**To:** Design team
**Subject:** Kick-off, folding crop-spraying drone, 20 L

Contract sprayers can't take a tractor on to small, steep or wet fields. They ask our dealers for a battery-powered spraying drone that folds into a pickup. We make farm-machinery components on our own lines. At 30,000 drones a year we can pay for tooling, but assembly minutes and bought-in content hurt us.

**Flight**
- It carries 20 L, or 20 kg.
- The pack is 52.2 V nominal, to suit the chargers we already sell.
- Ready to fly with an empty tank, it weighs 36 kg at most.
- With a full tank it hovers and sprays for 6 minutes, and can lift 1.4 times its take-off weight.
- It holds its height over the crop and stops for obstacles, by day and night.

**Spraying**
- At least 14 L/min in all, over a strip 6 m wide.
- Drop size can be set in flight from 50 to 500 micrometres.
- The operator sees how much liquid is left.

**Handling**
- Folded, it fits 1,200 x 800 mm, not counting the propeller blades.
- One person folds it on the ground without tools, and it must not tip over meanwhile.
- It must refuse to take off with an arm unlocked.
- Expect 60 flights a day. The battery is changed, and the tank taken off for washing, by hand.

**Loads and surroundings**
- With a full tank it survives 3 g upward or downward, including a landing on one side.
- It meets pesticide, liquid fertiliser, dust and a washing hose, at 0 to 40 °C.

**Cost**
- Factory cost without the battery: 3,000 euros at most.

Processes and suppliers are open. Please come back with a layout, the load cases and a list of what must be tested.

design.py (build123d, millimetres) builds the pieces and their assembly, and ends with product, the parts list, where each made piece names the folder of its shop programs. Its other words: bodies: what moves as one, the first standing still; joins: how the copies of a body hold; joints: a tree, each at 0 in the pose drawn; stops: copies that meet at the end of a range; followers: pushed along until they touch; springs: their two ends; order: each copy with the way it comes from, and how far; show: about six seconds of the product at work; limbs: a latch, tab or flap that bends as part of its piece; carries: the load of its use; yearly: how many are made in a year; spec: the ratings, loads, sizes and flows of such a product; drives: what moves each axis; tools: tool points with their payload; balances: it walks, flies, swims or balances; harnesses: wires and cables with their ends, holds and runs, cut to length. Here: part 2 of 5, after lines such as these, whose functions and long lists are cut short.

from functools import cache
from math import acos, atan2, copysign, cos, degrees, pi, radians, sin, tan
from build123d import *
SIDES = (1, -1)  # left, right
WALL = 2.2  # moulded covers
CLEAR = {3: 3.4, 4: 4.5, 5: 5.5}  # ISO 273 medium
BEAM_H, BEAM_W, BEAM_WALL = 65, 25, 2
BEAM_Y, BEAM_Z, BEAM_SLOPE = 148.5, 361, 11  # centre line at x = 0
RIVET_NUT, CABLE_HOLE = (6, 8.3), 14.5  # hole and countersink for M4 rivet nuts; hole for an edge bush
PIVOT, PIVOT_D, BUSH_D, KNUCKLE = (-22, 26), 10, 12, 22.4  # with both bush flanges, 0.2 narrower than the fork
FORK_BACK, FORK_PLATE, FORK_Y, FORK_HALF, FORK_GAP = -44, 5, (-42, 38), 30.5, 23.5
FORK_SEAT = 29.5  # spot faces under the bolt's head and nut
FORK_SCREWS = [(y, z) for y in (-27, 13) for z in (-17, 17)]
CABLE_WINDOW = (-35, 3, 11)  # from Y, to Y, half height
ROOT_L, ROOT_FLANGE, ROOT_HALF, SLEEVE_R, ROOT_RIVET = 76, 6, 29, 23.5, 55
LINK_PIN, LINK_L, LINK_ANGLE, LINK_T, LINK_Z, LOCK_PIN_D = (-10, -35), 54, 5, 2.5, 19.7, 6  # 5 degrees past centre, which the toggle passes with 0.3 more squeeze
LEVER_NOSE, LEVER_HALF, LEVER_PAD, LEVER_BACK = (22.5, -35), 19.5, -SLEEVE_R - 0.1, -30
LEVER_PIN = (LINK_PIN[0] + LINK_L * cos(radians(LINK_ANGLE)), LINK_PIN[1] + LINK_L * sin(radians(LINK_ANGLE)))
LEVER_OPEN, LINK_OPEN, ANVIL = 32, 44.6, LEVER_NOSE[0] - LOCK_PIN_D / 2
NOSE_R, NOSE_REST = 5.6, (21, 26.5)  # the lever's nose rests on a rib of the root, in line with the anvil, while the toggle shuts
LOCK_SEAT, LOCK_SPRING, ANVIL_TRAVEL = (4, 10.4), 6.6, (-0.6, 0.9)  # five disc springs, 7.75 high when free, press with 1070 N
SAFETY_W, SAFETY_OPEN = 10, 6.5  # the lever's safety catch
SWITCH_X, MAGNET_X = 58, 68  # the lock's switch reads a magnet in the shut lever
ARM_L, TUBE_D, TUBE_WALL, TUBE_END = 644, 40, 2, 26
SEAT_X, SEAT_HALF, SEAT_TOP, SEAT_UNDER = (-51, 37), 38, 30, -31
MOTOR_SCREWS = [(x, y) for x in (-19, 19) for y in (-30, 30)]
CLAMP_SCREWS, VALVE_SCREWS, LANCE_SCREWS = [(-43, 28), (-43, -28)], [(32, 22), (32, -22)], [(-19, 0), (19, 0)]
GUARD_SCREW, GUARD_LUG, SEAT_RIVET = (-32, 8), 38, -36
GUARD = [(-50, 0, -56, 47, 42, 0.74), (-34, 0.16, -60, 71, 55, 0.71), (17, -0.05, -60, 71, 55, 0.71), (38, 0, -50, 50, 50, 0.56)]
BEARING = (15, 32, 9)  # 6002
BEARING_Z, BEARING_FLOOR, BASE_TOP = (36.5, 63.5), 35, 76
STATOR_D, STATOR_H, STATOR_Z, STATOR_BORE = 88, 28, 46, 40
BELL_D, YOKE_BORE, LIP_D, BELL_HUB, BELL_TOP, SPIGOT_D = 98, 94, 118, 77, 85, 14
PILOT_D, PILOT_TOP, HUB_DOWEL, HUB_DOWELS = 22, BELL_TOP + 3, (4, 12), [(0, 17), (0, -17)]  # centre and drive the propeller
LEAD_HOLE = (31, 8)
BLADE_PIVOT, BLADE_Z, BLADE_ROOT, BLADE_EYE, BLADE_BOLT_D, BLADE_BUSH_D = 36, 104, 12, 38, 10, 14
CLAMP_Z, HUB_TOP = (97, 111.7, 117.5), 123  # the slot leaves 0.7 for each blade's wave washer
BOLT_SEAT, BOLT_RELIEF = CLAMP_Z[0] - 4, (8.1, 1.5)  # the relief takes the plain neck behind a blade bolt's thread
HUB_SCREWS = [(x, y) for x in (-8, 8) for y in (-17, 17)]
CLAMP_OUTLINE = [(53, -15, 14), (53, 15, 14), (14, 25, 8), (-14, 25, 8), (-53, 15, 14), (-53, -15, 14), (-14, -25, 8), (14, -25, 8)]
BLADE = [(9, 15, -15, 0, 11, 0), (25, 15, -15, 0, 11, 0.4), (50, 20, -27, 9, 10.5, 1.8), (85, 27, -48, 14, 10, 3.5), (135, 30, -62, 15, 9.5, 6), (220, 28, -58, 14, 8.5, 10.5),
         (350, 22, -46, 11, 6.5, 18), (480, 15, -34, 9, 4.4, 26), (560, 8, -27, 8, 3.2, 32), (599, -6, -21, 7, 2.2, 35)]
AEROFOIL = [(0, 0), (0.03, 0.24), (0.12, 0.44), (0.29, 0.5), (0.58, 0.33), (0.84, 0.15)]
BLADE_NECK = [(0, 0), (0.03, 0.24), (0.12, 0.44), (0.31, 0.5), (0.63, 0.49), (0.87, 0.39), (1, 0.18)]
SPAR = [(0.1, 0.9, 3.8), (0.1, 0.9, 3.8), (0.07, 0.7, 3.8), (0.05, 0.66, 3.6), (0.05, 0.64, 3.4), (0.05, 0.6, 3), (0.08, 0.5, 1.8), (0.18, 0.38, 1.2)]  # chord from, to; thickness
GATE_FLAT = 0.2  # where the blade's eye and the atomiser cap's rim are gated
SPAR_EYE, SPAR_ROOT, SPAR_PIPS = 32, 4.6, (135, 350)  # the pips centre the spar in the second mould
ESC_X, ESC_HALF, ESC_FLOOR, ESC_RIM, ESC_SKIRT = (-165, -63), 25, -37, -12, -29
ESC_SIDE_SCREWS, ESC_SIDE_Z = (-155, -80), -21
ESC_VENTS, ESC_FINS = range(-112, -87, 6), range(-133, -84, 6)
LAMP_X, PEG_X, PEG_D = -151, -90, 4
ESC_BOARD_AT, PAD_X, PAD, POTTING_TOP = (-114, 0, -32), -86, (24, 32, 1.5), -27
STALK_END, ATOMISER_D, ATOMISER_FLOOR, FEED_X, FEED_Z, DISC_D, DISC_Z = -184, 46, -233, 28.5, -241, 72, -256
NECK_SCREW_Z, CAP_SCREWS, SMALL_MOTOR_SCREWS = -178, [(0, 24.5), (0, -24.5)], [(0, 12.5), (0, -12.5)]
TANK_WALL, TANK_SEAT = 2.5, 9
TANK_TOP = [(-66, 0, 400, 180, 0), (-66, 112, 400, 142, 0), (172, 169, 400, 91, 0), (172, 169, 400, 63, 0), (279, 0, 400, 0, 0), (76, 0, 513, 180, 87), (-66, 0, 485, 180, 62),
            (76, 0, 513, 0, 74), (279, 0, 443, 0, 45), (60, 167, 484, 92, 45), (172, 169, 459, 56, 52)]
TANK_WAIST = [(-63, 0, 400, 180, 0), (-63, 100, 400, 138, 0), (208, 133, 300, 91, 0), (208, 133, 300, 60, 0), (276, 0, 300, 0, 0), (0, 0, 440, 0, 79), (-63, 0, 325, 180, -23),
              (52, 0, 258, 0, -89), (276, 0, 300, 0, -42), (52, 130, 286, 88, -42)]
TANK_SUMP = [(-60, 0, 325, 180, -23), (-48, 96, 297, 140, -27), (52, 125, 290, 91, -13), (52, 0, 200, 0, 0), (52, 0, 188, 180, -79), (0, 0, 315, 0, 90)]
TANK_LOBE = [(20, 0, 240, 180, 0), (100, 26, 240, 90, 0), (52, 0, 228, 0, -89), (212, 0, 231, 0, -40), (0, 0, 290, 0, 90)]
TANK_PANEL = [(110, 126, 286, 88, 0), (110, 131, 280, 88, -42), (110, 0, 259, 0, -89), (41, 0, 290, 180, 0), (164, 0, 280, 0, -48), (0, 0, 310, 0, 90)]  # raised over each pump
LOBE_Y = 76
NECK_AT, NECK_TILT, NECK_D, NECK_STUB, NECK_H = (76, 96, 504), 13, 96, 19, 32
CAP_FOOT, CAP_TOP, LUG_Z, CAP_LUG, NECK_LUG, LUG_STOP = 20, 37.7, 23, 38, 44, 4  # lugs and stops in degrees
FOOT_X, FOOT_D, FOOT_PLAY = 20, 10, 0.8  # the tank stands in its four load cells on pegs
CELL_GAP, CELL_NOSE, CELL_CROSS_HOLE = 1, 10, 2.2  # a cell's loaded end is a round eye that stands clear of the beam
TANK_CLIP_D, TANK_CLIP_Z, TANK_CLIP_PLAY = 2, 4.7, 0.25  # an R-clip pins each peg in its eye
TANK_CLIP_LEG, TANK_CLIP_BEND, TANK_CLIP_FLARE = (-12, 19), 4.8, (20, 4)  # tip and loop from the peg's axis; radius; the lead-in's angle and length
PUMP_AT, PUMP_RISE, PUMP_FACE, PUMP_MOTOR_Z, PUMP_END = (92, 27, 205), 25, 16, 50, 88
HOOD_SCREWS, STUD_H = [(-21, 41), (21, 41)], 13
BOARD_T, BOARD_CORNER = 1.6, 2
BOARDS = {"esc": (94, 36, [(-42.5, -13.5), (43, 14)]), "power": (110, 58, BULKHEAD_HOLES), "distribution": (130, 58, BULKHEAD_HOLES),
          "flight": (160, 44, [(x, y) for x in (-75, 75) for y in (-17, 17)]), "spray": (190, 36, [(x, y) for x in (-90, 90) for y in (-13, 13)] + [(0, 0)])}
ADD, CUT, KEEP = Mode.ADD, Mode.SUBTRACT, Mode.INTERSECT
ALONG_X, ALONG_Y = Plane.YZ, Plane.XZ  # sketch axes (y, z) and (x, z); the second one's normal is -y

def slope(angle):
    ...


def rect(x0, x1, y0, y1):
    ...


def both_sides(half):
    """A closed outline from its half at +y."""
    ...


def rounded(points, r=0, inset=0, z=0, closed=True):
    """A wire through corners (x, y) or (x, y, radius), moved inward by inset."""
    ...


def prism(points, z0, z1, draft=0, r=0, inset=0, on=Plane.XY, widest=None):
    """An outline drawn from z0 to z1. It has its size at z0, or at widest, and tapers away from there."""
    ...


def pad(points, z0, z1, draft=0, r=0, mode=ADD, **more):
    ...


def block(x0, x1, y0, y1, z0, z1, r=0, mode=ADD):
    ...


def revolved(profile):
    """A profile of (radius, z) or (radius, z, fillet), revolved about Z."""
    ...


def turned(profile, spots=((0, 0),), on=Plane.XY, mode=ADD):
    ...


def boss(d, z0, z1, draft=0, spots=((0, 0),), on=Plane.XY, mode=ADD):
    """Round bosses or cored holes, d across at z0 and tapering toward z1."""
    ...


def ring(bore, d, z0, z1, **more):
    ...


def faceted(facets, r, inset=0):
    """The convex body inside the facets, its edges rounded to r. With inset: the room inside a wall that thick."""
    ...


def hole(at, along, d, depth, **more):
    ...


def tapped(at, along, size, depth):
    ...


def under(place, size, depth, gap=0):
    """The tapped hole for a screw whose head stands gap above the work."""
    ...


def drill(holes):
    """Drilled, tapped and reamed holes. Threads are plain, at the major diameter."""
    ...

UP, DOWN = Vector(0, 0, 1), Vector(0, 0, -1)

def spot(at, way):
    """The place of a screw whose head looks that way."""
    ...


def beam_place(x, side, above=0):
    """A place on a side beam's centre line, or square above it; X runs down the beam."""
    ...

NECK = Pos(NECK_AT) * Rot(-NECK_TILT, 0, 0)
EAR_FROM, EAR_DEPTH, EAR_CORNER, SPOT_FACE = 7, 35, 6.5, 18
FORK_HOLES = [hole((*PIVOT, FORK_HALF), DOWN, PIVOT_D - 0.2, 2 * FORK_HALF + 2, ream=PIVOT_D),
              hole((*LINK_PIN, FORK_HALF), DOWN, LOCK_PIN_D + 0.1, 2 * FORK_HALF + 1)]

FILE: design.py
def make_hinge_fork(cast=False):
    (y0, y1), floor = FORK_Y, FORK_BACK + FORK_PLATE
    with BuildPart() as fork:
        pad(rect(y0, y1, -FORK_HALF, FORK_HALF), FORK_BACK, 2, 1, 4, on=ALONG_X)
        pad(rect(y0 + 3.5, y1 + 10, 0.5 - FORK_GAP, FORK_GAP - 0.5), 3, floor, 1.5, 1.5, inset=-3 * slope(1.5), on=ALONG_X, mode=CUT)
        pad(rect(y0 - 5, y0 + 8, 0.5 - FORK_GAP, FORK_GAP - 0.5), 3, -20, 1.5, inset=-3 * slope(1.5), on=ALONG_X, mode=CUT)  # room for the lock's links
        pad([(0, 0), (40 * slope(1), 40), (9, 40), (9, -40), (40 * slope(1), -40)], -50, 50, on=ALONG_Y, mode=CUT)  # butt faces, at the root's draft
        pad([(2, 20), (-14, y1 + 1), (2, y1 + 1)], -40, 40, mode=CUT)
        pad(rect(*CABLE_WINDOW[:2], -CABLE_WINDOW[2], CABLE_WINDOW[2]), FORK_BACK, floor, -3, 5, on=ALONG_X, mode=CUT)
        boss(CLEAR[5], FORK_BACK, floor, -3, FORK_SCREWS, ALONG_X, CUT)
        if not cast:
            pad(rect(EAR_FROM, y1 + 10, -FORK_GAP, FORK_GAP), 3, -EAR_DEPTH, r=EAR_CORNER, on=ALONG_X, mode=CUT)
            for s in SIDES:
                boss(SPOT_FACE, s * FORK_SEAT, s * 32, spots=[PIVOT], mode=CUT)
            drill(FORK_HOLES)
    return fork.part


SOCKET_BORE = TUBE_D + 0.2  # 0.1 of glue all round
ROOT_HOLES = [hole((*PIVOT, KNUCKLE), DOWN, BUSH_D - 0.2, 2 * KNUCKLE + 2, ream=BUSH_D),
              hole((ROOT_RIVET, 0, SLEEVE_R), DOWN, 4.1, 2 * SLEEVE_R + 1),
              hole((SWITCH_X, -SLEEVE_R, 0), (0, 1, 0), CLEAR[3], 4.5)]
ANVIL_SHANK, ANVIL_GROOVE, SPRING_FACE = 7.4, (6, 0.75), 21  # groove for DIN 6799 size 6


def root_core(beyond=1):
    """The tube's socket as it is cast."""
    return ALONG_X * revolved([(0, -0.5), (16.7, -0.5), (17, ROOT_FLANGE), (18.8, ROOT_FLANGE), (19.8, ROOT_L), (19.8, ROOT_L + beyond), (0, ROOT_L + beyond)])


def make_arm_root(cast=False):
    """Its seat carries the sprung anvil that the lock's lever bears on."""
    (back, face), y, knuckle = LOCK_SEAT, LEVER_NOSE[1], KNUCKLE + 0.5 * cast
    with BuildPart() as root:
        pad(rect(0, ROOT_FLANGE, -24.5, 24), -ROOT_HALF, ROOT_HALF, 1, widest=0)
        turned([(0, 2), (SLEEVE_R, 2), (SLEEVE_R, ROOT_L - 4), (SLEEVE_R - 1, ROOT_L), (0, ROOT_L)], on=ALONG_X)
        turned([(0, -knuckle), (11.1, -knuckle), (11.5, 0), (11.1, knuckle), (0, knuckle)], [PIVOT])
        pad([(PIVOT[0] + 5, 22), (1, 20), (36, 18.5), (36, 23), (0, 27.5, 30), (PIVOT[0] + 5, 29)], 1 - KNUCKLE, KNUCKLE - 1, 1, widest=0)  # cheek
        pad([(back, -14), (back, y - 12, 1.5), (face + 0.4, y - 12), (face + 0.4, -14)], -17, 17, 1, widest=0)  # seat
        pad(rect(*NOSE_REST, y + NOSE_R, -14), -17, 17, 1, 1, widest=0)  # rest for the lever's nose
        for rib in (-11, 0, 11):  # behind the butt faces
            add(prism(rect(3, 44, rib - 3, rib + 3), -30, 30, 1, widest=0) & prism(both_sides([(2, ROOT_HALF), (45, 18)]), -20, 20, on=ALONG_Y))
        add(root_core(), mode=CUT)
        turned([(0, -knuckle), (5.4, -knuckle), (4.8, 0), (5.4, knuckle), (0, knuckle)], [PIVOT], mode=CUT)
        if not cast:
            boss(SOCKET_BORE, ROOT_FLANGE, ROOT_L, on=ALONG_X, mode=CUT)
            boss(SPRING_FACE, face, ROOT_L, spots=[(y, 0)], on=ALONG_X, mode=CUT)
            boss(ANVIL_SHANK + 0.1, 0, face, spots=[(y, 0)], on=ALONG_X, mode=CUT)
            drill(ROOT_HOLES)
    return root.part


ANVIL_CLIP, ANVIL_HEAD, ANVIL_SHOULDER = LOCK_SEAT[0] - ANVIL_TRAVEL[1], LOCK_SEAT[1] + LOCK_SPRING, LOCK_SEAT[1] - ANVIL_TRAVEL[0]
ANVIL_PROFILE = [(0, ANVIL), (7.4, ANVIL), (8, ANVIL - 0.6), (8, ANVIL_HEAD), (5, ANVIL_HEAD), (5, ANVIL_SHOULDER), (ANVIL_SHANK / 2 - 0.04, ANVIL_SHOULDER),
                 (ANVIL_SHANK / 2 - 0.04, 1), (ANVIL_SHANK / 2 - 0.5, 0.5), (0, 0.5)]


def make_lock_anvil():
    """Its shoulder seats before the disc springs go flat."""
    with BuildPart() as anvil:
        turned(ANVIL_PROFILE)
        ring(ANVIL_GROOVE[0], 10, ANVIL_CLIP - ANVIL_GROOVE[1], ANVIL_CLIP, mode=CUT)
    return anvil.part


SAFETY_ROOT, SAFETY_ARM = 11, (LEVER_HALF + 0.7, LEVER_HALF + 2.9)


def make_lock_catch():
    """A collar on the arm tube; its barb snaps over the shut lever until a thumb lifts it."""
    (low, high), hook, w = SAFETY_ARM, 0.3 - LEVER_BACK, SAFETY_W / 2
    r = TUBE_D / 2 + 0.05
    with BuildPart() as catch:
        turned([(r + 0.06, -w), (high, -w), (high + 0.1, 0), (high, w), (r + 0.06, w), (r, 0)])
        pad([(1, low), (hook, low), (hook, LEVER_HALF - 1.7), (hook + 1, LEVER_HALF - 1.7), (hook + 6, low), (hook + 11, low, 1), (hook + 11, high, 1), (1, high)], -w, w, 0.5, widest=0)
    return catch.part


TUBE_PLUG_X, TUBE_PLUG_D, TUBE_PLUG_T, LOOM_EYE, PLUG_HOSE_EYE = -200, TUBE_D - 2 * TUBE_WALL + 0.8, 8, (-9, 11.4), (8, 10.2)  # eyes: height, bore


def make_tube_plug():
    """Grips the loom and the hose in an arm."""
    with BuildPart() as plug:
        boss(TUBE_PLUG_D, 0, TUBE_PLUG_T)
        for y, d in (LOOM_EYE, PLUG_HOSE_EYE):
            boss(d, 0, TUBE_PLUG_T, spots=[(0, y)], mode=CUT)
    return plug.part


def make_pivot_bush():
    with BuildPart() as bush:
        turned([(5.02, 1), (8.3, 1), (9, 0.5), (9, 0), (BUSH_D / 2 + 0.03, 0), (BUSH_D / 2 + 0.03, -8.5), (BUSH_D / 2 - 0.3, -9), (5.02, -9)])
    return bush.part


def hex_socket(across, z0, z1):
    pad([(across / 2 / cos(pi / 6) * cos(k * pi / 3), across / 2 / cos(pi / 6) * sin(k * pi / 3)) for k in range(6)], z0, z1, mode=CUT)


# head, its height, shoulder, its length, thread, its length, key
PIVOT_BOLT = (17, 5, PIVOT_D - 0.06, 2 * FORK_SEAT - 0.05, 8, 14.5, 6)  # the nut's washer seats on the shoulder, so it can't bend the ears
BLADE_BOLT = (17, 4, BLADE_BOLT_D - 0.1, CLAMP_Z[2] - BOLT_SEAT, 8, 7.7, 5)  # its shoulder bears in both clamps and is tightened on to the counterbore's floor


def bolt_profile(head, height, shoulder, length, thread, reach):
    return [(0, height), (head / 2 - 1.5, height), (head / 2, height - 1.5), (head / 2, 0), (shoulder / 2, 0), (shoulder / 2, 0.3 - length), (shoulder / 2 - 0.2, -length),
            (thread / 2, -length), (thread / 2, 0.6 - length - reach), (thread / 2 - 0.6, -length - reach), (0, -length - reach)]


def shoulder_bolt(sizes):
    with BuildPart() as bolt:
        turned(bolt_profile(*sizes[:6]))
        hex_socket(sizes[6], sizes[1], 1.2)
    return bolt.part


def make_pivot_bolt():
    return shoulder_bolt(PIVOT_BOLT)


LINK_GRIP, LEVER_GRIP, PIN_GROOVE = 2 * FORK_HALF - 0.6, 2 * (LINK_Z + LINK_T) + 0.2, (5, 0.75)  # groove for DIN 6799 size 5


def pin_profile(grip):
    r = (LOCK_PIN_D + (0.02 if grip == LEVER_GRIP else -0.04)) / 2  # pressed into the lever, free in the fork
    return [(0, 2), (4.5, 2), (5, 1.5), (5, 0), (r, 0), (r, -grip - 2.5), (r - 0.5, -grip - 3), (0, -grip - 3)]


def lock_pin(grip):
    with BuildPart() as pin:
        turned(pin_profile(grip))
        ring(PIN_GROOVE[0], 8, -grip - PIN_GROOVE[1], -grip, mode=CUT)
    return pin.part


def make_link_pin():
    return lock_pin(LINK_GRIP)


def make_lever_pin():
    return lock_pin(LEVER_GRIP)


LINK_R, LINK_HOLE = 6.5, LOCK_PIN_D + 0.1
LINK_OUTLINE = [(-LINK_R, LINK_R, 6), (-LINK_R, -4, 4), (-3.5, -7, 1.5), (-3.5, -13.5, 1), (3, -13.5, 2), (8, -LINK_R, 4), (18, -LINK_R, 8), (32.5, -11.5, 10), (46, -LINK_R, 8),
                (LINK_L + LINK_R, -LINK_R, 6), (LINK_L + LINK_R, LINK_R, 6), (49, LINK_R, 8), (34, 19, 9), (17, LINK_R, 8)]
NOSE_PIN, NOSE_GAP = (LOCK_PIN_D + 0.012, 45), 11
NOSE_ARM = Vector(LEVER_NOSE) - Vector(LEVER_PIN)
LINK_WINDOW, WINDOW_ENDS = 8, [Vector(LINK_L, 0) + NOSE_ARM.rotate(Axis.Z, -LINK_ANGLE - a) for a in (2.4, LEVER_OPEN - 2.4)]


def make_lock_link():
    """Its window stops the lever's nose pin at both ends, and its heel meets the fork when the lock is swung open."""
    with BuildPart() as link:
        pad(LINK_OUTLINE, 0, LINK_T)
        boss(LINK_HOLE, 0, LINK_T, spots=[(0, 0), (LINK_L, 0)], mode=CUT)
        with BuildSketch():
            SlotCenterPoint((WINDOW_ENDS[0] + WINDOW_ENDS[1]) / 2, WINDOW_ENDS[1], LINK_WINDOW)
        extrude(amount=LINK_T, mode=CUT)
    return link.part


LINK_SPACER = (10, 1.5, LEVER_HALF)  # tube, wall, half length


def make_link_spacer():
    d, wall, half = LINK_SPACER
    with BuildPart() as spacer:
        ring(d - 2 * wall, d, -half, half)
    return spacer.part


LEVER_HOLES = [*(hole((*at, LEVER_HALF), DOWN, LOCK_PIN_D - 0.2, 2 * LEVER_HALF + 2, ream=d) for at, d in ((LEVER_PIN, LOCK_PIN_D), (LEVER_NOSE, LOCK_PIN_D - 0.02))),
               hole((MAGNET_X, LEVER_PAD, 0), (0, -1, 0), 5.1, 2.2)]


def lever_gap(beyond=10):
    """Room for the anvil between the cheeks that hold the nose pin."""
    return prism(rect(LEVER_NOSE[1] - 8, LEVER_NOSE[1] + 8, -NOSE_GAP, NOSE_GAP), LEVER_NOSE[0] + 4.5, LEVER_NOSE[0] - beyond, -1.5, on=ALONG_X)


def make_lock_lever(cast=False):
    (nx, ny), h = LEVER_NOSE, LEVER_HALF
    blade = [(nx, ny - 3.5), (46, ny, 20), (72, LEVER_BACK, 20), (98, LEVER_BACK, 20), (112, -35, 1.5), (113, -31, 1.5), (99, -25.5, 20), (74, -25.5), (MAGNET_X + 4, LEVER_PAD),
             (MAGNET_X - 4, LEVER_PAD), (62, -26.5), (45, -28.2, 10), (nx, ny + 3)]
    with BuildPart() as lever:
        pad(blade, -h, h, 1, widest=0)
        for at, r in ((LEVER_NOSE, NOSE_R), (LEVER_PIN, 6)):
            turned([(0, -h), (r - h * slope(1), -h), (r, 0), (r - h * slope(1), h), (0, h)], [at])
        pad(both_sides([(8, h), (90, h), (101, 10), (116, 9)]), 15, 50, on=ALONG_Y, mode=KEEP)
        add(lever_gap(), mode=CUT)
        turned([(0, -h), (2.7, -h), (2.1, 0), (2.7, h), (0, h)], [LEVER_PIN], mode=CUT)
        if not cast:
            drill(LEVER_HOLES)
    return lever.part


# ---------------------------------------------------------------- Motor seats, guards and speed controllers

SEAT_GAP, SEAT_FLANGE = 0.15, 5  # the screws draw the flanges shut
SEAT_HOLES = [hole((SEAT_RIVET, 0, SLEEVE_R), DOWN, 4.1, 4.5), *(hole((*at, SEAT_TOP), DOWN, CLEAR[5], SEAT_TOP) for at in MOTOR_SCREWS),
              *(tapped((*at, SEAT_GAP), UP, 4, 10.5) for at in CLAMP_SCREWS),
              *(tapped((*at, SEAT_GAP), UP, 3, 6) for at in VALVE_SCREWS),
              *(tapped((GUARD_SCREW[0], s * GUARD_LUG, GUARD_SCREW[1]), (0, -s, 0), 3, 7) for s in SIDES)]


def saddle(x1, way):
    """One half of the clamp round the arm tube."""
    add(prism(rect(SEAT_X[0] + 1, x1, -30, 30), way * SEAT_GAP, way * 30, 1.5) & Solid.make_cylinder(SLEEVE_R, 120, ALONG_X.offset(-60)))


def make_motor_seat(cast=False):
    with BuildPart() as seat:
        pad(both_sides([(SEAT_X[0], 28), (-42, SEAT_HALF), (27, SEAT_HALF), (SEAT_X[1], 27)]), SEAT_GAP, SEAT_FLANGE, 1, 3)
        saddle(TUBE_END, 1)
        boss(12, SEAT_GAP, SEAT_TOP, 1, MOTOR_SCREWS)
        for x in {x for x, _ in MOTOR_SCREWS}:
            pad(rect(x - 2.3, x + 2.3, -27, 27), SEAT_GAP, SEAT_TOP - 2, 1)
        pad(rect(GUARD_SCREW[0] - 3.5, GUARD_SCREW[0] + 3.5, -GUARD_LUG, GUARD_LUG), SEAT_GAP, 13, 1)
        boss(TUBE_D, -60, 60, on=ALONG_X, mode=CUT)
        turned([(0, SEAT_GAP), (2.5, SEAT_GAP), (2, 15), (2.5, SEAT_TOP), (0, SEAT_TOP)], MOTOR_SCREWS, mode=CUT)
        if not cast:
            drill(SEAT_HOLES)
    return seat.part


SEAT_CAP_HOLES = [tapped((*at, SEAT_UNDER), UP, 4, 12.5) for at in LANCE_SCREWS]


def make_seat_cap(cast=False):
    with BuildPart() as cap:
        pad(both_sides([(SEAT_X[0], 28), (-42, SEAT_HALF), (TUBE_END + 1, SEAT_HALF)]), -SEAT_GAP, -SEAT_FLANGE, 1.5, 3)
        saddle(TUBE_END, -1)
        boss(29, -15, SEAT_UNDER, 2)
        pad(rect(-24, 24, -4, 4), -20, SEAT_UNDER, 2, 3)
        boss(TUBE_D, -60, 60, on=ALONG_X, mode=CUT)
        boss(22, SEAT_UNDER, -10, -2, mode=CUT)
        boss(CLEAR[5], -SEAT_FLANGE, 0, -3, MOTOR_SCREWS, mode=CUT)
        boss(CLEAR[4], -SEAT_FLANGE, 0, -3, CLAMP_SCREWS, mode=CUT)
        if not cast:
            drill(SEAT_CAP_HOLES)
    return cap.part


def guard_body(side, wall=0):
    """Half of the egg-shaped guard, or the room in it."""
    sections = []
    for k, (z, rise, x0, x1, half, full) in enumerate(GUARD):
        inset, lift = wall * (0.9, 1, 1, 1.25)[k], wall * (1, 0.3, -0.3, 0.1)[k]
        lean = (slope(1), 0, 0, -slope(1))[k]
        a, b, middle = (x1 - x0) / 2 - inset, half - inset, (x0 + x1) / 2
        at = lambda u, y: Vector(middle + u, side * y, z + lift + rise * (middle + u) + lean * y)
        flanks = [Edge.make_bezier(at(e * a, 0), at(e * (a - 1), full * b), at(e * full * a, b), at(0, b)) for e in (1, -1)]
        back = Wire.make_polygon([at(-a, 0), at(-a, -3 - wall), at(a, -3 - wall), at(a, 0)], close=False)
        sections.append(Wire([*flanks, *back.edges()]))
    return Solid.make_loft(sections, ruled=True)


def motor_guard(side):
    outer, floor = guard_body(side), GUARD_LUG
    at = lambda y: -side * y
    with BuildPart() as guard:
        add(outer)
        add(guard_body(side, WALL) - Solid.make_cone(5.5, 6, 25, Plane((GUARD_SCREW[0], side * floor, GUARD_SCREW[1]), z_dir=(0, side, 0))), mode=CUT)
        boss(7, at(floor + WALL), at(60), -1, [GUARD_SCREW], ALONG_Y, CUT)
        boss(CLEAR[3], at(floor), at(floor + WALL), -1, [GUARD_SCREW], ALONG_Y, CUT)
        pad([(-side * 9, 20.7), (side * 20.3, 20.2, 19), (side * 20.3, -36, 4), (-side * 9, -36.5)], -70, -44, on=ALONG_X, mode=CUT)  # tube and motor leads
        boss(28.6, -55, -44, on=Plane.XY.rotated((0, 0, -90 * side)), mode=CUT)  # lance or antenna
        split(bisect_by=Plane(Vector(), z_dir=(0, side, 0)))
    return guard.part


def make_left_guard():
    return motor_guard(1)


def make_right_guard():
    return motor_guard(-1)


def esc_side(x, side, proud=0):
    """A cover screw's place on the drafted side of the controller's case."""
    return spot((x, side * (ESC_HALF - (ESC_SIDE_Z - ESC_FLOOR) * slope(1.5)), ESC_SIDE_Z), (0, side, slope(1.5))) * Pos(0, 0, proud)


ESC_OUTLINE = rect(*ESC_X, -ESC_HALF, ESC_HALF)
ESC_BOARD_SCREWS = [(ESC_BOARD_AT[0] + x, y) for x, y in BOARDS["esc"][2]]
ESC_HOLES = [*(under(esc_side(x, s), 3, 7) for x in ESC_SIDE_SCREWS for s in SIDES), *(tapped((*at, ESC_BOARD_AT[2]), DOWN, 3, 5.5) for at in ESC_BOARD_SCREWS)]


def make_controller_case(cast=False):
    floor = ESC_FLOOR + 2.5
    with BuildPart() as case:
        pad(ESC_OUTLINE, ESC_FLOOR, ESC_RIM, 1.5, 4)
        pad(ESC_OUTLINE, ESC_RIM, floor, 1.5, 4, inset=2.4, mode=CUT)
        for x in ESC_SIDE_SCREWS:
            for s in SIDES:
                pad(rect(x - 3.5, x + 3.5, s * 18.5, s * 23.5), floor - 1, ESC_SIDE_Z + 5, 1.5, 1)
        for x in ESC_FINS:
            pad(rect(x - 1.3, x + 1.3, -23, 23), ESC_FLOOR, ESC_FLOOR - 9, 2)
        boss(7, floor - 1, ESC_BOARD_AT[2], 2, ESC_BOARD_SCREWS)
        pad(rect(PAD_X - PAD[0] / 2, PAD_X + PAD[0] / 2, -PAD[1] / 2, PAD[1] / 2), ESC_BOARD_AT[2] - PAD[2], floor, -5)  # under the thermal pad
        boss(7, ESC_FLOOR, ESC_FLOOR - 6, 2, ESC_BOARD_SCREWS)
        pad(rect(LAMP_X - 7, LAMP_X + 7, -8.5, 8.5), ESC_FLOOR, floor, -3, 3, mode=CUT)
        boss(TUBE_D, ESC_X[0] - 1, ESC_X[1] + 1, on=ALONG_X, mode=CUT)
        pad(rect(ESC_X[1] - 6, ESC_X[1] + 2, -15, 15), -10, POTTING_TOP, 2, mode=CUT)  # the motor leads leave here, and water runs off
        if not cast:
            drill(ESC_HOLES)
    return case.part


def make_potting():
    """Poured over the board, its solder joints and its lamp. Only its rim is drawn."""
    length, width, _ = BOARDS["esc"]
    with BuildPart() as potting:
        pad(ESC_OUTLINE, ESC_FLOOR, POTTING_TOP, r=4, inset=2)
        add(make_controller_case(cast=True), mode=CUT)
        block(ESC_BOARD_AT[0] - length / 2, ESC_BOARD_AT[0] + length / 2, -width / 2, width / 2, ESC_FLOOR, POTTING_TOP, BOARD_CORNER, CUT)
    return potting.part


ESC_COVER = [(-100, ESC_HALF + WALL, ESC_FLOOR, 90, 1.5), (-100, 26, 8, 90, 45), (-100, 0, TUBE_D / 2 + WALL, 0, 90), (ESC_X[0], 0, ESC_FLOOR, 180, 1), (ESC_X[1], 0, ESC_FLOOR, 0, 1),
             (-100, 0, -60, 0, -90)]


def cover_openings(side):
    """The vents and screw holes of one side of the controller's cover."""
    vents = [prism(rect(x - 1.5, x + 1.5, -11.5, 1), -side * 32, -side * 22, 1, 1, on=ALONG_Y) for x in ESC_VENTS]
    return vents + [Solid.make_cone(1.9, 1.7, 10, Plane((x, side * 32, ESC_SIDE_Z), z_dir=(0, -side, 0))) for x in ESC_SIDE_SCREWS]


def make_controller_cover():
    with BuildPart() as cover:
        add(faceted(ESC_COVER, 3))
        add(faceted(ESC_COVER, 3, WALL), mode=CUT)
        split(bisect_by=Plane.XY.offset(ESC_SKIRT))
        r = TUBE_D / 2 + 0.1
        arch = [(ESC_HALF - 0.1, ESC_FLOOR), (ESC_HALF - 0.8, ESC_RIM + 0.3), (r + 0.5, ESC_RIM + 0.3), (r, r - 0.1, 19)]
        pad([*arch, *((-p[0], *p[1:]) for p in reversed(arch))], ESC_X[0] - 1, ESC_X[1] + 1, on=ALONG_X, mode=CUT)
        boss(PEG_D, TUBE_D / 2 + 0.5, TUBE_D / 2 - TUBE_WALL, 1, [(PEG_X, 0)])  # keys the controller to the tube
        add(cover_openings(1) + cover_openings(-1), mode=CUT)
    return cover.part


def make_lamp_lens():
    outline = rect(-12, 12, -20, 20)
    with BuildPart() as lens:
        pad(outline, 0, -9, 5, 7)
        fillet(lens.edges().group_by(Axis.Z)[0], 2.5)
        pad(outline, 0, -7, 5, 7, inset=2, mode=CUT)
    return lens.part


# ---------------------------------------------------------------- Motors and propellers

BASE_R, BASE_RIM, CIRCLIP = 44, 38, (33.7, 1.3)  # groove for DIN 472 size 32
STATOR_SEAT, YOKE_SEAT = STATOR_BORE - 0.04, YOKE_BORE - 0.04  # bonded
BASE_HOLES = [*(tapped((*at, SEAT_TOP), UP, 5, 11) for at in MOTOR_SCREWS), hole((*LEAD_HOLE, SEAT_TOP), UP, CABLE_HOLE, 4.5)]


def make_motor_base(cast=False):
    seat, bore, top = STATOR_SEAT / 2, BEARING[1] / 2, BEARING_Z[1] + BEARING[2]
    with BuildPart() as base:
        turned([(13, SEAT_TOP), (BASE_R, SEAT_TOP), (BASE_R - 0.2, BASE_RIM), (BASE_R - 3, BASE_RIM), (BASE_R - 3.3, 34, 1), (21.8, 34, 1.5), (21.4, STATOR_Z), (seat + 0.9, STATOR_Z),
                (seat + 0.35, BASE_TOP), (bore - 0.35, BASE_TOP), (bore - 1.1, BEARING_FLOOR), (13.3, BEARING_FLOOR)])
        boss(9.5, 33, BASE_RIM + 1, 2, MOTOR_SCREWS)
        boss(13, SEAT_TOP, 36, -3, [LEAD_HOLE, (-LEAD_HOLE[0], -LEAD_HOLE[1]), (0, 32), (0, -32)], mode=CUT)  # leads and cooling air
        if not cast:
            turned([(seat, STATOR_Z), (24, STATOR_Z), (24, BASE_TOP), (seat - 0.5, BASE_TOP), (seat, BASE_TOP - 0.5)], mode=CUT)
            turned([(0, BEARING_FLOOR), (bore, BEARING_FLOOR), (bore, BASE_TOP - 0.5), (bore + 0.5, BASE_TOP), (0, BASE_TOP)], mode=CUT)
            boss(CIRCLIP[0], top, top + CIRCLIP[1], mode=CUT)
            drill(BASE_HOLES)
    return base.part


SHAFT_Z, COLLAR_D, SHAFT_TAP = (BEARING_Z[0] + 0.5, BEARING_Z[1] + BEARING[2], BELL_HUB, PILOT_TOP - 0.5), 19, 12
SHAFT_D, SHAFT_SPIGOT = BEARING[0] + 0.006, SPIGOT_D + 0.025  # k5 in the bearings, pressed into the bell
SHAFT_HOLES = [tapped((0, 0, SHAFT_Z[0]), UP, 6, SHAFT_TAP), tapped((0, 0, SHAFT_Z[3]), DOWN, 6, SHAFT_TAP)]


def make_motor_shaft():
    (z0, z1, z2, z3), r, spigot = SHAFT_Z, SHAFT_D / 2, SHAFT_SPIGOT / 2
    with BuildPart() as shaft:
        turned([(0, z0), (r - 0.5, z0), (r, z0 + 0.5), (r, z1), (COLLAR_D / 2, z1), (COLLAR_D / 2, z2), (spigot, z2), (spigot, z3 - 0.5), (spigot - 0.5, z3), (0, z3)])
        drill(SHAFT_HOLES)
    return shaft.part


BEARING_SPACER = (18, 1.2, BEARING_Z[0] + BEARING[2], BEARING_Z[1])


def make_bearing_spacer():
    d, wall, z0, z1 = BEARING_SPACER
    with BuildPart() as spacer:
        ring(d - 2 * wall, d, z0, z1)
    return spacer.part


YOKE_TOP, BELL_SKIRT, BELL_LIP, BELL_ROOF, BELL_FACE, BELL_STOCK, PILOT_SEAT = 78, 74.3, 80, 82, 46, 0.5, PILOT_D - 0.04
BELL_HOLES = [*(tapped((*at, BELL_TOP), DOWN, 4, 9.5) for at in HUB_SCREWS), *(hole((*at, BELL_TOP), DOWN, HUB_DOWEL[0] - 0.2, 9.5, ream=HUB_DOWEL[0] - 0.02) for at in HUB_DOWELS)]


def make_motor_bell(cast=False):
    """Also a fan: it draws air up through the stator and throws it out between the lugs that carry the magnet ring."""
    lip, spigot, stock = LIP_D / 2, YOKE_SEAT / 2, BELL_STOCK * cast
    pilot, top = PILOT_SEAT / 2 + stock, PILOT_TOP + stock
    with BuildPart() as bell:
        turned([(6.6, top), (pilot - 0.5, top), (pilot, top - 0.5), (pilot + stock / 2, BELL_TOP + stock), (BELL_FACE - 2 * stock, BELL_TOP + stock), *[(BELL_FACE, BELL_TOP)] * cast,
                (lip - 0.2, 84, 1), (lip, BELL_LIP), (lip - 2.4, BELL_LIP), (lip - 2.8, BELL_ROOF), (49.5, BELL_ROOF), (49.3, YOKE_TOP), (spigot + 0.6, YOKE_TOP),
                (spigot + 0.4, BELL_SKIRT), (44.6, BELL_SKIRT), (44.2, BELL_ROOF, 1), (12, BELL_ROOF, 1), (11.7, BELL_HUB), (6.3, BELL_HUB)])
        boss(9, BELL_ROOF + 1, BELL_HUB, 2, HUB_SCREWS)
        for x, y in HUB_DOWELS:
            pad(rect(x - 4.5, x + 4.5, y / 2, y + copysign(4.5, y)), BELL_ROOF + 1, BELL_HUB, 2, 2)
        with PolarLocations(0, 12):
            pad(rect(42, 51, -8, 8), BELL_SKIRT, BELL_ROOF, 2, mode=CUT)  # air outlets
        with PolarLocations(0, 12, 15):
            pad(rect(26, 45, -1.1, 1.1), BELL_ROOF + 1, YOKE_TOP + 0.5, 2)  # fan ribs
            pad(rect(48, lip - 1.5, -1.1, 1.1), BELL_ROOF + 1, BELL_LIP + 0.2, 2)
        if not cast:
            turned([(spigot - 0.4, BELL_SKIRT), (49, BELL_SKIRT), (49, YOKE_TOP), (spigot, YOKE_TOP), (spigot, BELL_SKIRT + 0.4)], mode=CUT)
            turned([(0, BELL_HUB), (SPIGOT_D / 2 + 0.5, BELL_HUB), (SPIGOT_D / 2, BELL_HUB + 0.5), (SPIGOT_D / 2, PILOT_TOP), (0, PILOT_TOP)], mode=CUT)
            drill(BELL_HOLES)
    return bell.part


FORGE_STOCK, CLAMP_PARTING, HUB_HALF = 1, BELL_TOP + 6, 14
BLADE_SPOTS = [(s * BLADE_PIVOT, 0) for s in SIDES]


def make_lower_clamp(forged=False):
    stock = FORGE_STOCK * forged
    with BuildPart() as clamp:
        pad(CLAMP_OUTLINE, BELL_TOP - stock, CLAMP_Z[1] + stock, 3, widest=CLAMP_PARTING)
        for s in SIDES:
            step = [(s * (HUB_HALF + 1.8 * stock), CLAMP_Z[0] + stock, 2 * stock), (s * 60, CLAMP_Z[0] + stock), (s * 60, CLAMP_Z[2]), (s * (HUB_HALF + 0.4 * stock), CLAMP_Z[2])]
            pad(step, -30, 30, on=ALONG_Y, mode=CUT)
        if not forged:
            turned([(0, BELL_TOP), (PILOT_D / 2 + 0.5, BELL_TOP), (PILOT_D / 2, BELL_TOP + 0.5), (PILOT_D / 2, CLAMP_Z[1]), (0, CLAMP_Z[1])], mode=CUT)
            boss(HUB_DOWEL[0] + 0.1, BELL_TOP, CLAMP_Z[1], spots=HUB_DOWELS, mode=CUT)
            boss(CLEAR[4], BELL_TOP, CLAMP_Z[1], spots=HUB_SCREWS, mode=CUT)
            boss(BLADE_BOLT[4], BELL_TOP, CLAMP_Z[0], spots=BLADE_SPOTS, mode=CUT)
            boss(BLADE_BOLT_D, BOLT_SEAT, CLAMP_Z[0], spots=BLADE_SPOTS, mode=CUT)
            boss(BOLT_RELIEF[0], BOLT_SEAT - BOLT_RELIEF[1], BOLT_SEAT, spots=BLADE_SPOTS, mode=CUT)
    return clamp.part


def make_upper_clamp(forged=False):
    with BuildPart() as clamp:
        pad(CLAMP_OUTLINE, CLAMP_Z[1] - FORGE_STOCK * forged, CLAMP_Z[2], 3, widest=CLAMP_Z[1] - FORGE_STOCK)
        turned([(0, CLAMP_Z[2]), (14.5, CLAMP_Z[2]), (13.2, CLAMP_Z[2] + 1.3), (12.6, HUB_TOP, 2), (0, HUB_TOP)])
        if not forged:
            boss(CLEAR[4], CLAMP_Z[1], HUB_TOP, spots=HUB_SCREWS, mode=CUT)
            boss(BLADE_BOLT_D + 0.1, CLAMP_Z[1], HUB_TOP, spots=BLADE_SPOTS, mode=CUT)
    return clamp.part


def blade_body(hand, layers, eye, half, ruled=False):
    """A cambered, twisted loft on a round root; hand 1 turns anticlockwise."""
    sections = []
    for (x, lead, trail, pitch, _, rise), (start, end, thick, shape) in zip(BLADE, layers):
        camber, sides = 0.0025 * pitch * (lead - trail), []
        for face in SIDES:
            points = []
            for share, height in shape:
                t = start + share * (end - start)
                y = lead + t * (trail - lead) + 0.2 * face * (share == 1)
                points.append(Vector(x, hand * y, rise + y * slope(pitch) + 4 * camber * t * (1 - t) + face * height * thick))
            sides.append(Edge.make_spline(points, parameters=[0, 0.07, 0.18, 0.36, 0.62, 0.86, 1]))
        sections.append(Wire([sides[0], Edge.make_line(sides[0] @ 1, sides[1] @ 1), sides[1]]))
    with BuildPart() as body:
        add(Solid.make_loft(sections, ruled))
        turned([(0, -half), (eye - half * slope(1), -half), (eye, 0), (eye - half * slope(1), half), (0, half)], on=Plane.XY.rotated((0, 0, 180)))
        boss(BLADE_BUSH_D, -half, half, mode=CUT)
        pad(rect(-eye - 5, GATE_FLAT - eye, -9, 9), -half - 1, half + 1, -1, widest=0, mode=CUT)
    return body.part


@cache
def whole_blade(hand):
    return blade_body(hand, [(0, 1, thick, [*AEROFOIL, (1, 0.45 / thick)] if pitch else BLADE_NECK) for _, _, _, pitch, thick, _ in BLADE], BLADE_EYE / 2, BLADE_ROOT / 2)


def spar_with_pips(hand, trimmed):
    rises = {row[0]: row[5] for row in BLADE}
    pips = [Pos(x, 0, rises[x] + 2) * Rot(0, 0, 40) * revolved([(0, -8), (1.2, -8), (2, 0), (1.2, 8), (0, 8)]) for x in SPAR_PIPS]
    with BuildPart() as spar:
        add(blade_body(hand, [(*row, BLADE_NECK) for row in SPAR], SPAR_EYE / 2, SPAR_ROOT / 2, ruled=True))
        add([pip & whole_blade(hand) if trimmed else pip for pip in pips])
    return spar.part


def gate_stub():
    """What trimming leaves of the spar's gate."""
    return prism(rect(-SPAR_EYE / 2, 1 - SPAR_EYE / 2, -1.6, 1.6), -0.5, 2)


def blade(hand):
    with BuildPart() as skin:
        add(whole_blade(hand))
        add([spar_with_pips(hand, False), gate_stub()], mode=CUT)
    return skin.part


def make_anticlockwise_spar():
    return spar_with_pips(1, True)

def make_clockwise_spar():
    return spar_with_pips(-1, True)


def make_blade_bush():
    with BuildPart() as bush:
        ring(BLADE_BOLT_D + 0.02, BLADE_BUSH_D, -BLADE_ROOT / 2, BLADE_ROOT / 2)
    return bush.part


def make_anticlockwise_blade():
    return blade(1)


def make_clockwise_blade():
    return blade(-1)


def make_blade_bolt():
    return shoulder_bolt(BLADE_BOLT)


BLADE_WASHER = (BLADE_BOLT_D + 0.3, 32, 1)


def make_blade_washer():
    with BuildPart() as washer:
        ring(*BLADE_WASHER[:2], 0, BLADE_WASHER[2])
    return washer.part


# ---------------------------------------------------------------- Lances and atomisers

STALK_FLANGE, STALK_WAIST, FAIRING_X, BOOT_R, BOOT_BORE = 4.4, -104, 36, 18, 26.5  # the boot is stretched on
STALK_HOLES = [*(hole((*at, SEAT_UNDER), DOWN, CLEAR[4], STALK_FLANGE + 1) for at in LANCE_SCREWS), *(hole((0, s * 11, NECK_SCREW_Z), (0, -s, 0), 2.4, 3.5) for s in SIDES)]


def stalk_core(end, beyond=1):
    """The stalk's bore from above, or its bore and the hose's slot from below."""
    if end > 0:
        return revolved([(0, SEAT_UNDER + beyond), (11.6, SEAT_UNDER + beyond), (11.6, SEAT_UNDER), (10.6, STALK_WAIST), (10, -128), (8, -132), (0, -132)])
    low = -198 - beyond
    slot = prism([(0, -142), (33.4, -182.5, 8), (33.4 - (low + 182.5) / 40, low), (0, low)], -6, 6, on=ALONG_Y) & prism(rect(-1, 40, -4.1, 4.1), -140, low, -0.6)
    return revolved([(0, -132), (8, -132), (8.6, STALK_END), (8.6, low), (0, low)]).fuse(slot)


def make_lance_stalk(cast=False):
    foot = SEAT_UNDER - STALK_FLANGE
    with BuildPart() as stalk:
        turned([(0, SEAT_UNDER), (14, SEAT_UNDER), (14, STALK_WAIST), (13, STALK_WAIST - 2), (12.5, -131), (11, -133), (11, STALK_END), (0, STALK_END)])
        ears = prism([(25, 0, 4), (21, 7, 4), (0, 15.5, 14), (-21, 7, 4), (-25, 0, 4), (-21, -7, 4), (0, -15.5, 14), (21, -7, 4)], SEAT_UNDER, SEAT_UNDER - 5)
        add(ears & prism([(-20, SEAT_UNDER), (20, SEAT_UNDER), (20, foot + 0.3), (0, foot), (-20, foot + 0.3)], -30, 30, on=ALONG_X))
        pad([(6, -146), (FAIRING_X, -182, 10), (FAIRING_X, -196), (25, -196), (25, -189), (14, STALK_END + 1), (6, STALK_END + 1)], -6.6, 6.6, 2, widest=0, on=ALONG_Y)  # hose fairing
        for end in SIDES:
            add(stalk_core(end), mode=CUT)
        if not cast:
            drill(STALK_HOLES)
    return stalk.part


def make_lance_boot():
    with BuildPart() as boot:
        turned([(BOOT_BORE / 2, -57), (16, -57), (BOOT_R, -62, 4), (BOOT_R, -99, 4), (16, STALK_WAIST), (BOOT_BORE / 2, STALK_WAIST)])
    return boot.part


HOUSING_HOLES = [hole((0, s * 8.4, NECK_SCREW_Z), (0, -s, 0), 1.8, 5) for s in SIDES]


def make_atomiser_housing(cast=False):
    r = ATOMISER_D / 2
    with BuildPart() as housing:
        turned([(4.3, -173), (8.3, -173), (8.45, STALK_END), (14, STALK_END), (r - 0.5, -190, 4), (r, ATOMISER_FLOOR), (r - WALL, ATOMISER_FLOOR), (r - WALL - 0.5, -191.3, 2),
                (13.3, STALK_END - WALL), (4.5, STALK_END - WALL)])
        boss(5.8, ATOMISER_FLOOR, ATOMISER_FLOOR + 10, 2, CAP_SCREWS)
        boss(1.8, ATOMISER_FLOOR, ATOMISER_FLOOR + 8, 0.5, CAP_SCREWS, mode=CUT)
        if not cast:
            drill(HOUSING_HOLES)
    return housing.part


ATOMISER_CAP_HOLES = [hole((20, 0, FEED_Z), (-1, 0, 0), 7, 4), *(hole((*at, ATOMISER_FLOOR), DOWN, 2.4, 3) for at in CAP_SCREWS)]


def make_atomiser_cap(cast=False):
    """Leads the motor's heat into the spray. The sleeve round the shaft turns the jet down on to the disc and keeps it from the motor."""
    z = ATOMISER_FLOOR
    with BuildPart() as cap:
        turned([(4, z), (18.2, z), (18.4, z + 5), (20.5, z + 5), (20.7, z), (ATOMISER_D / 2, z), (ATOMISER_D / 2 - 0.1, z - 2.5), (20.2, z - 2.5, 0.5), (20, z - 14), (18, z - 14),
                (17.4, z - 2.5, 1), (6.5, z - 2.5, 1), (6.2, z - 14), (4.7, z - 14)])
        boss(6.4, z, z - 2.5, 2, CAP_SCREWS)
        boss(CLEAR[3], z, z - 2.5, -1, SMALL_MOTOR_SCREWS, mode=CUT)
        pad(rect(-ATOMISER_D / 2 - 5, GATE_FLAT - ATOMISER_D / 2, -9, 9), z - 3, z, -1, widest=z, mode=CUT)
        if not cast:
            drill(ATOMISER_CAP_HOLES)
    return cap.part


def d_shaft(d, flat, z0, z1, mode=ADD):
    add(Solid.make_cylinder(d / 2, z1 - z0, Plane.XY.offset(z0)).split(ALONG_X.offset(flat), Keep.BOTTOM), mode=mode)


def make_lower_disc():
    """Its vanes fling the liquid out between the two layers."""
    with BuildPart() as disc:
        turned([(0, DISC_Z), (DISC_D / 2, DISC_Z), (DISC_D / 2 - 0.1, DISC_Z + 1.8), (5.2, DISC_Z + 1.8, 1), (5, DISC_Z + 7), (0, DISC_Z + 7)])
        with PolarLocations(0, 18):
            pad(rect(18, DISC_D / 2 - 2, -0.6, 0.6), DISC_Z + 1, DISC_Z + 4, 1)
        d_shaft(5.1, 2.05, DISC_Z, DISC_Z + 7, CUT)
    return disc.part


def make_upper_disc():
    z = DISC_Z + 4
    with BuildPart() as disc:
        turned([(15, z), (DISC_D / 2, z), (DISC_D / 2 - 0.1, z + 1.6), (16.8, z + 1.6), (16.6, z + 6), (15.2, z + 6)])
    return disc.part


# ---------------------------------------------------------------- Tank and pumps

OUTLET = (TANK_SUMP[3][0], 0, PUMP_AT[2])
TANK_HOLES = [hole(OUTLET, (-1, 0, 0), 22, TANK_WALL + 0.5)]


def tank_body(inset=0, neck=NECK_STUB):
    ledge = (*beam_place(0, 0, BEAM_H / 2 + TANK_SEAT).position, 180, BEAM_SLOPE - 90)
    lobes = [Pos(0, s * LOBE_Y) * faceted(TANK_LOBE, 8, inset) for s in SIDES]
    filler = NECK * Solid.make_cylinder(NECK_D / 2 - inset, 110, Plane.XY.offset(-30).rotated((0, 0, 90)))
    with BuildPart() as body:
        add(faceted(TANK_WAIST, 10, inset))
        for bulge, blend in ((faceted([*TANK_TOP, ledge], 9, inset), 4), (faceted(TANK_SUMP, 6, inset), 5), (lobes, 3), (faceted(TANK_PANEL, 6, inset), 2), (filler, 2)):
            add(bulge)
            fillet(body.edges(Select.NEW), blend + inset)
        split(bisect_by=Plane(NECK).offset(neck), keep=Keep.BOTTOM)
    return body.part


def make_tank():
    with BuildPart() as tank:
        add(tank_body())
        add(tank_body(TANK_WALL, NECK_H), mode=CUT)
        drill(TANK_HOLES)
    return tank.part


BASKET_SEAT = NECK_STUB + 2.5
CAP_LIP, GASKET, GASKET_SQUEEZE = NECK_D - 10, (NECK_D - 11.9, NECK_D - 0.5, 4), 1.3  # the gasket is stretched over the lip


def quarters(profile, start, angle, mode=ADD):
    """Four like arcs of a revolved profile."""
    add([Solid.revolve(Rot(0, 0, start + 90 * k) * (Plane.XZ * Face(rounded(profile))), angle, Axis.Z) for k in range(4)], mode=mode)


def make_filler_neck():
    """Welded on the tank; its four lugs take the cap with an eighth of a turn."""
    r = NECK_D / 2
    with BuildPart() as neck:
        turned([(r - 6.5, NECK_STUB), (r - 0.1, NECK_STUB), (r + 0.1, LUG_Z), (r - 0.1, NECK_H), (r - 3.4, NECK_H), (r - 3.7, BASKET_SEAT), (r - 6.4, BASKET_SEAT)],
               on=Plane.XY.rotated((0, 0, 60)))
        quarters([(r - 1, LUG_Z), (r + 3, LUG_Z), (r + 3, LUG_Z + 3), (r - 1, LUG_Z + 3)], -LUG_STOP, LUG_STOP + NECK_LUG)
        quarters([(r - 1, CAP_FOOT), (r + 2.9, CAP_FOOT), (r + 3, LUG_Z), (r - 1, LUG_Z)], -LUG_STOP, LUG_STOP)
    return neck.part


def make_tank_cap():
    r, lip, roof = NECK_D / 2, CAP_LIP / 2, NECK_H + GASKET[2] - GASKET_SQUEEZE
    with BuildPart() as cap:
        turned([(r + 3.6, CAP_FOOT), (r + 7.5, CAP_FOOT), (r + 7.4, LUG_Z), (r + 6, LUG_Z), (r + 5.7, CAP_TOP, 2), (6.2, CAP_TOP), (6.15, roof), (lip - 1.5, roof),
                (lip - 1.4, roof - 6), (lip - 0.08, roof - 6), (lip, roof), (r + 3.3, roof)], on=Plane.XY.rotated((0, 0, 50)))
        quarters([(r + 0.4, CAP_FOOT), (r + 4, CAP_FOOT), (r + 4, LUG_Z), (r + 0.5, LUG_Z)], 0, CAP_LUG)
        ramp = prism([(-0.3, LUG_Z - 1.7), (11, LUG_Z), (11, LUG_Z + 1), (-0.3, LUG_Z + 1)], r - 4, r + 4, on=ALONG_X) & Solid.make_cone(r + 2.8, r + 3.3, LUG_Z + 1, Plane.XY.rotated((0, 0, 45)))
        with PolarLocations(0, 4):
            add(ramp, mode=CUT)  # leads each lug under the neck's and draws the cap down on its gasket
        quarters([(r + 0.2, roof), (r + 3.3, roof), (r + 3.6, CAP_TOP), (r - 0.1, CAP_TOP)], -1, CAP_LUG + 2, CUT)  # windows over the lugs
        quarters([(r + 2, LUG_Z), (r + 3.6, LUG_Z), (r + 3.9, CAP_TOP + 1), (r + 2, CAP_TOP + 1)], -1, CAP_LUG + 2, CUT)
        with PolarLocations(0, 8, 22.5):
            pad(rect(r + 4.5, r + 7.2, -1.8, 1.8), LUG_Z - 1, roof + 1, 1, 1)  # grips
        with PolarLocations(0, 4, 64):
            pad(rect(16, r, -1.4, 1.4), CAP_TOP - 1, CAP_TOP + 5, 2, 1)
    return cap.part


def make_cap_gasket():
    with BuildPart() as gasket:
        ring(*GASKET[:2], 0, GASKET[2])
    return gasket.part


def make_tank_stud():
    """A screw boss that is spin-welded to the tank."""
    with BuildPart() as stud:
        turned([(0, 0), (7, 0), (7, 2), (4.6, 2), (4.4, STUD_H), (1.7, STUD_H), (1.6, 1.5), (0, 1.5)])
    return stud.part


def foot_slot(reach=FOOT_D):
    """The clip's way through a peg, wide enough to leave the peg its play."""
    z, half = TANK_SEAT - TANK_CLIP_Z, TANK_CLIP_D / 2 + TANK_CLIP_PLAY
    return prism(rect(-half - FOOT_PLAY, half + FOOT_PLAY, z - half, z + half), -FOOT_D / 2, reach, -0.5, TANK_CLIP_D / 2, on=ALONG_Y)


def make_tank_foot():
    """Welded under the tank's shoulder in a jig that holds it by its slot; its peg keys the tank in a load cell."""
    tip = TANK_SEAT - CELL_GAP
    with BuildPart() as foot:
        turned([(0, 0), (11, 0), (10.9, 2), (FOOT_D / 2, 2), (FOOT_D / 2 - 1, tip, 1), (0, tip)])
        add(foot_slot(), mode=CUT)
    return foot.part


def tank_clip_path():
    """A straight leg, the loop that it is pulled by, a cradle round the load cell's eye, and a lead-in."""
    (tip, loop), r, (flare, lead) = TANK_CLIP_LEG, TANK_CLIP_BEND, TANK_CLIP_FLARE
    cradle = CELL_NOSE + TANK_CLIP_D / 2
    wrap = degrees(acos(3 * r / (cradle + r)))
    with BuildLine() as path:
        wire = Line((0, tip), (0, loop))
        wire = JernArc(wire @ 1, wire % 1, r, -180)
        wire = Line(wire @ 1, (2 * r, (cradle + r) * sin(radians(wrap))))
        for radius, angle in ((r, wrap), (cradle, -2 * wrap), (r, wrap + flare)):
            wire = JernArc(wire @ 1, wire % 1, radius, angle)
        Line(wire @ 1, wire @ 1 + (wire % 1) * lead)
    return path.wire()


def make_tank_clip():
    """Holds the tank down on a load cell's loaded end and touches nothing else, so all weight still passes through the cell. It pulls out by hand."""
    path = tank_clip_path()
    with BuildPart() as clip:
        with BuildSketch(Plane(path @ 0, z_dir=path % 0)):
            Circle(TANK_CLIP_D / 2)
        sweep(path=path)
        chamfer(clip.faces().filter_by(GeomType.PLANE).edges(), TANK_CLIP_D / 4)
    return clip.part


TEE_REACH, TEE_R, SEAL_COLLAR = PUMP_AT[0] - OUTLET[0] + 6, 13.5, 2
TEE_HALF = PUMP_AT[1] - SEAL_COLLAR - 2  # each pump may slide 2 in its seal, as the tank's width varies
TEE_AXIS = Plane(Vector(), x_dir=(0, 1, 0), z_dir=(1, 0, 0))
BOWL, BOWL_BORE, BOWL_THREAD = (-18, 36), 27, (30, 1.5, 10)  # the strainer's bowl: from, to; its plug's thread, pitch and reach
TEE_HOLES = [hole((BOWL[1], 0, 0), (-1, 0, 0), BOWL_THREAD[0] - BOWL_THREAD[1], BOWL_THREAD[2] + 6, tap=BOWL_THREAD[0], pitch=BOWL_THREAD[1], tap_depth=BOWL_THREAD[2] + 2.5)]


def tee_cores(beyond=1):
    """The bores toward the two pumps, with seats for their seals, the bore from the tank and the strainer's bowl."""
    h, (seat, mouth), r = TEE_HALF, BOWL, BOWL_BORE / 2
    bowl = TEE_AXIS * revolved([(0, seat), (r - 0.5, seat), (r, mouth), (r + 7, mouth), (r + 7, mouth + beyond), (0, mouth + beyond)])
    ends = [revolved([(r, s * z) for r, z in ((0, 0), (9.1, 0), (9.3, h - 2.7), (10.6, h - 2.7), (10.65, h), (10.65, h + beyond), (0, h + beyond))]) for s in SIDES]
    return [*(end - bowl for end in ends), TEE_AXIS * revolved([(0, seat), (6.7, seat), (7, -TEE_REACH), (7, -TEE_REACH - beyond), (0, -TEE_REACH - beyond)]), bowl]


def make_outlet_tee(cast=False):
    """Z runs through both pumps, X from the tank through the strainer."""
    seat, mouth = BOWL
    with BuildPart() as tee:
        boss(2 * TEE_R, -TEE_HALF, TEE_HALF)
        turned([(0, mouth), (17.5, mouth), (17.5, mouth - 18), (16, mouth - 20), (16, seat - 2), (9, seat - 3.5), (9, 1.5 - TEE_REACH), (8.3, -TEE_REACH), (0, -TEE_REACH)], on=TEE_AXIS)
        for core in tee_cores():
            add(core, mode=CUT)
        if not cast:
            drill(TEE_HOLES)
    return tee.part


def make_seal_collar():
    """Welded on the tee, it shuts an inlet seal in its groove."""
    with BuildPart() as collar:
        turned([(9.2, 0), (TEE_R, 0), (TEE_R - 0.1, SEAL_COLLAR), (9.6, SEAL_COLLAR)])
    return collar.part


STRAINER_WASHER = (BOWL_THREAD[0] + 0.2, 36, 2)


def make_strainer_plug():
    """Unscrewed by hand, it lets the strainer out and drains the tank."""
    r, reach = BOWL_THREAD[0] / 2, BOWL_THREAD[2] + STRAINER_WASHER[2]
    with BuildPart() as plug:
        turned([(0, -reach), (r - 1, -reach), (r, 1 - reach), (r, 0), (r + 3, 0), (r + 3, 3), (0, 3)])
        block(-r, r, -2, 2, 3, 11, 1.5)
    return plug.part


PUMP_FLANGE, PUMP_R, BARB_Z, BARB_END, IMPELLER_Z = rect(-24.5, 24.5, -24.5, 24.5), 23, 8, 40, 8.1
INLET_END, SPIDER_Z, IMPELLER_PIN, IMPELLER_HUB, THRUST_WASHER = -11.5, 2, (-2, 38), (3, 34.6), (4.1, 8, 1)
IMPELLER_BUSH, IMPELLER_BACK, BACK_VANES = (4.05, 8), IMPELLER_Z + 2, 1.5
SEAL_SHOULDER = PUMP_FACE - 1.2  # the casing's O-ring lies beyond a 20 degree lead-in, ISO 3601-2
CUP_MOUTH = SEAL_SHOULDER - 2.6


def barb_core(beyond=1):
    return Pos(0, 0, BARB_Z) * ALONG_X.location * revolved([(0, 18.4), (3.25, 18.4), (3.5, BARB_END), (3.5, BARB_END + beyond), (0, BARB_END + beyond)])
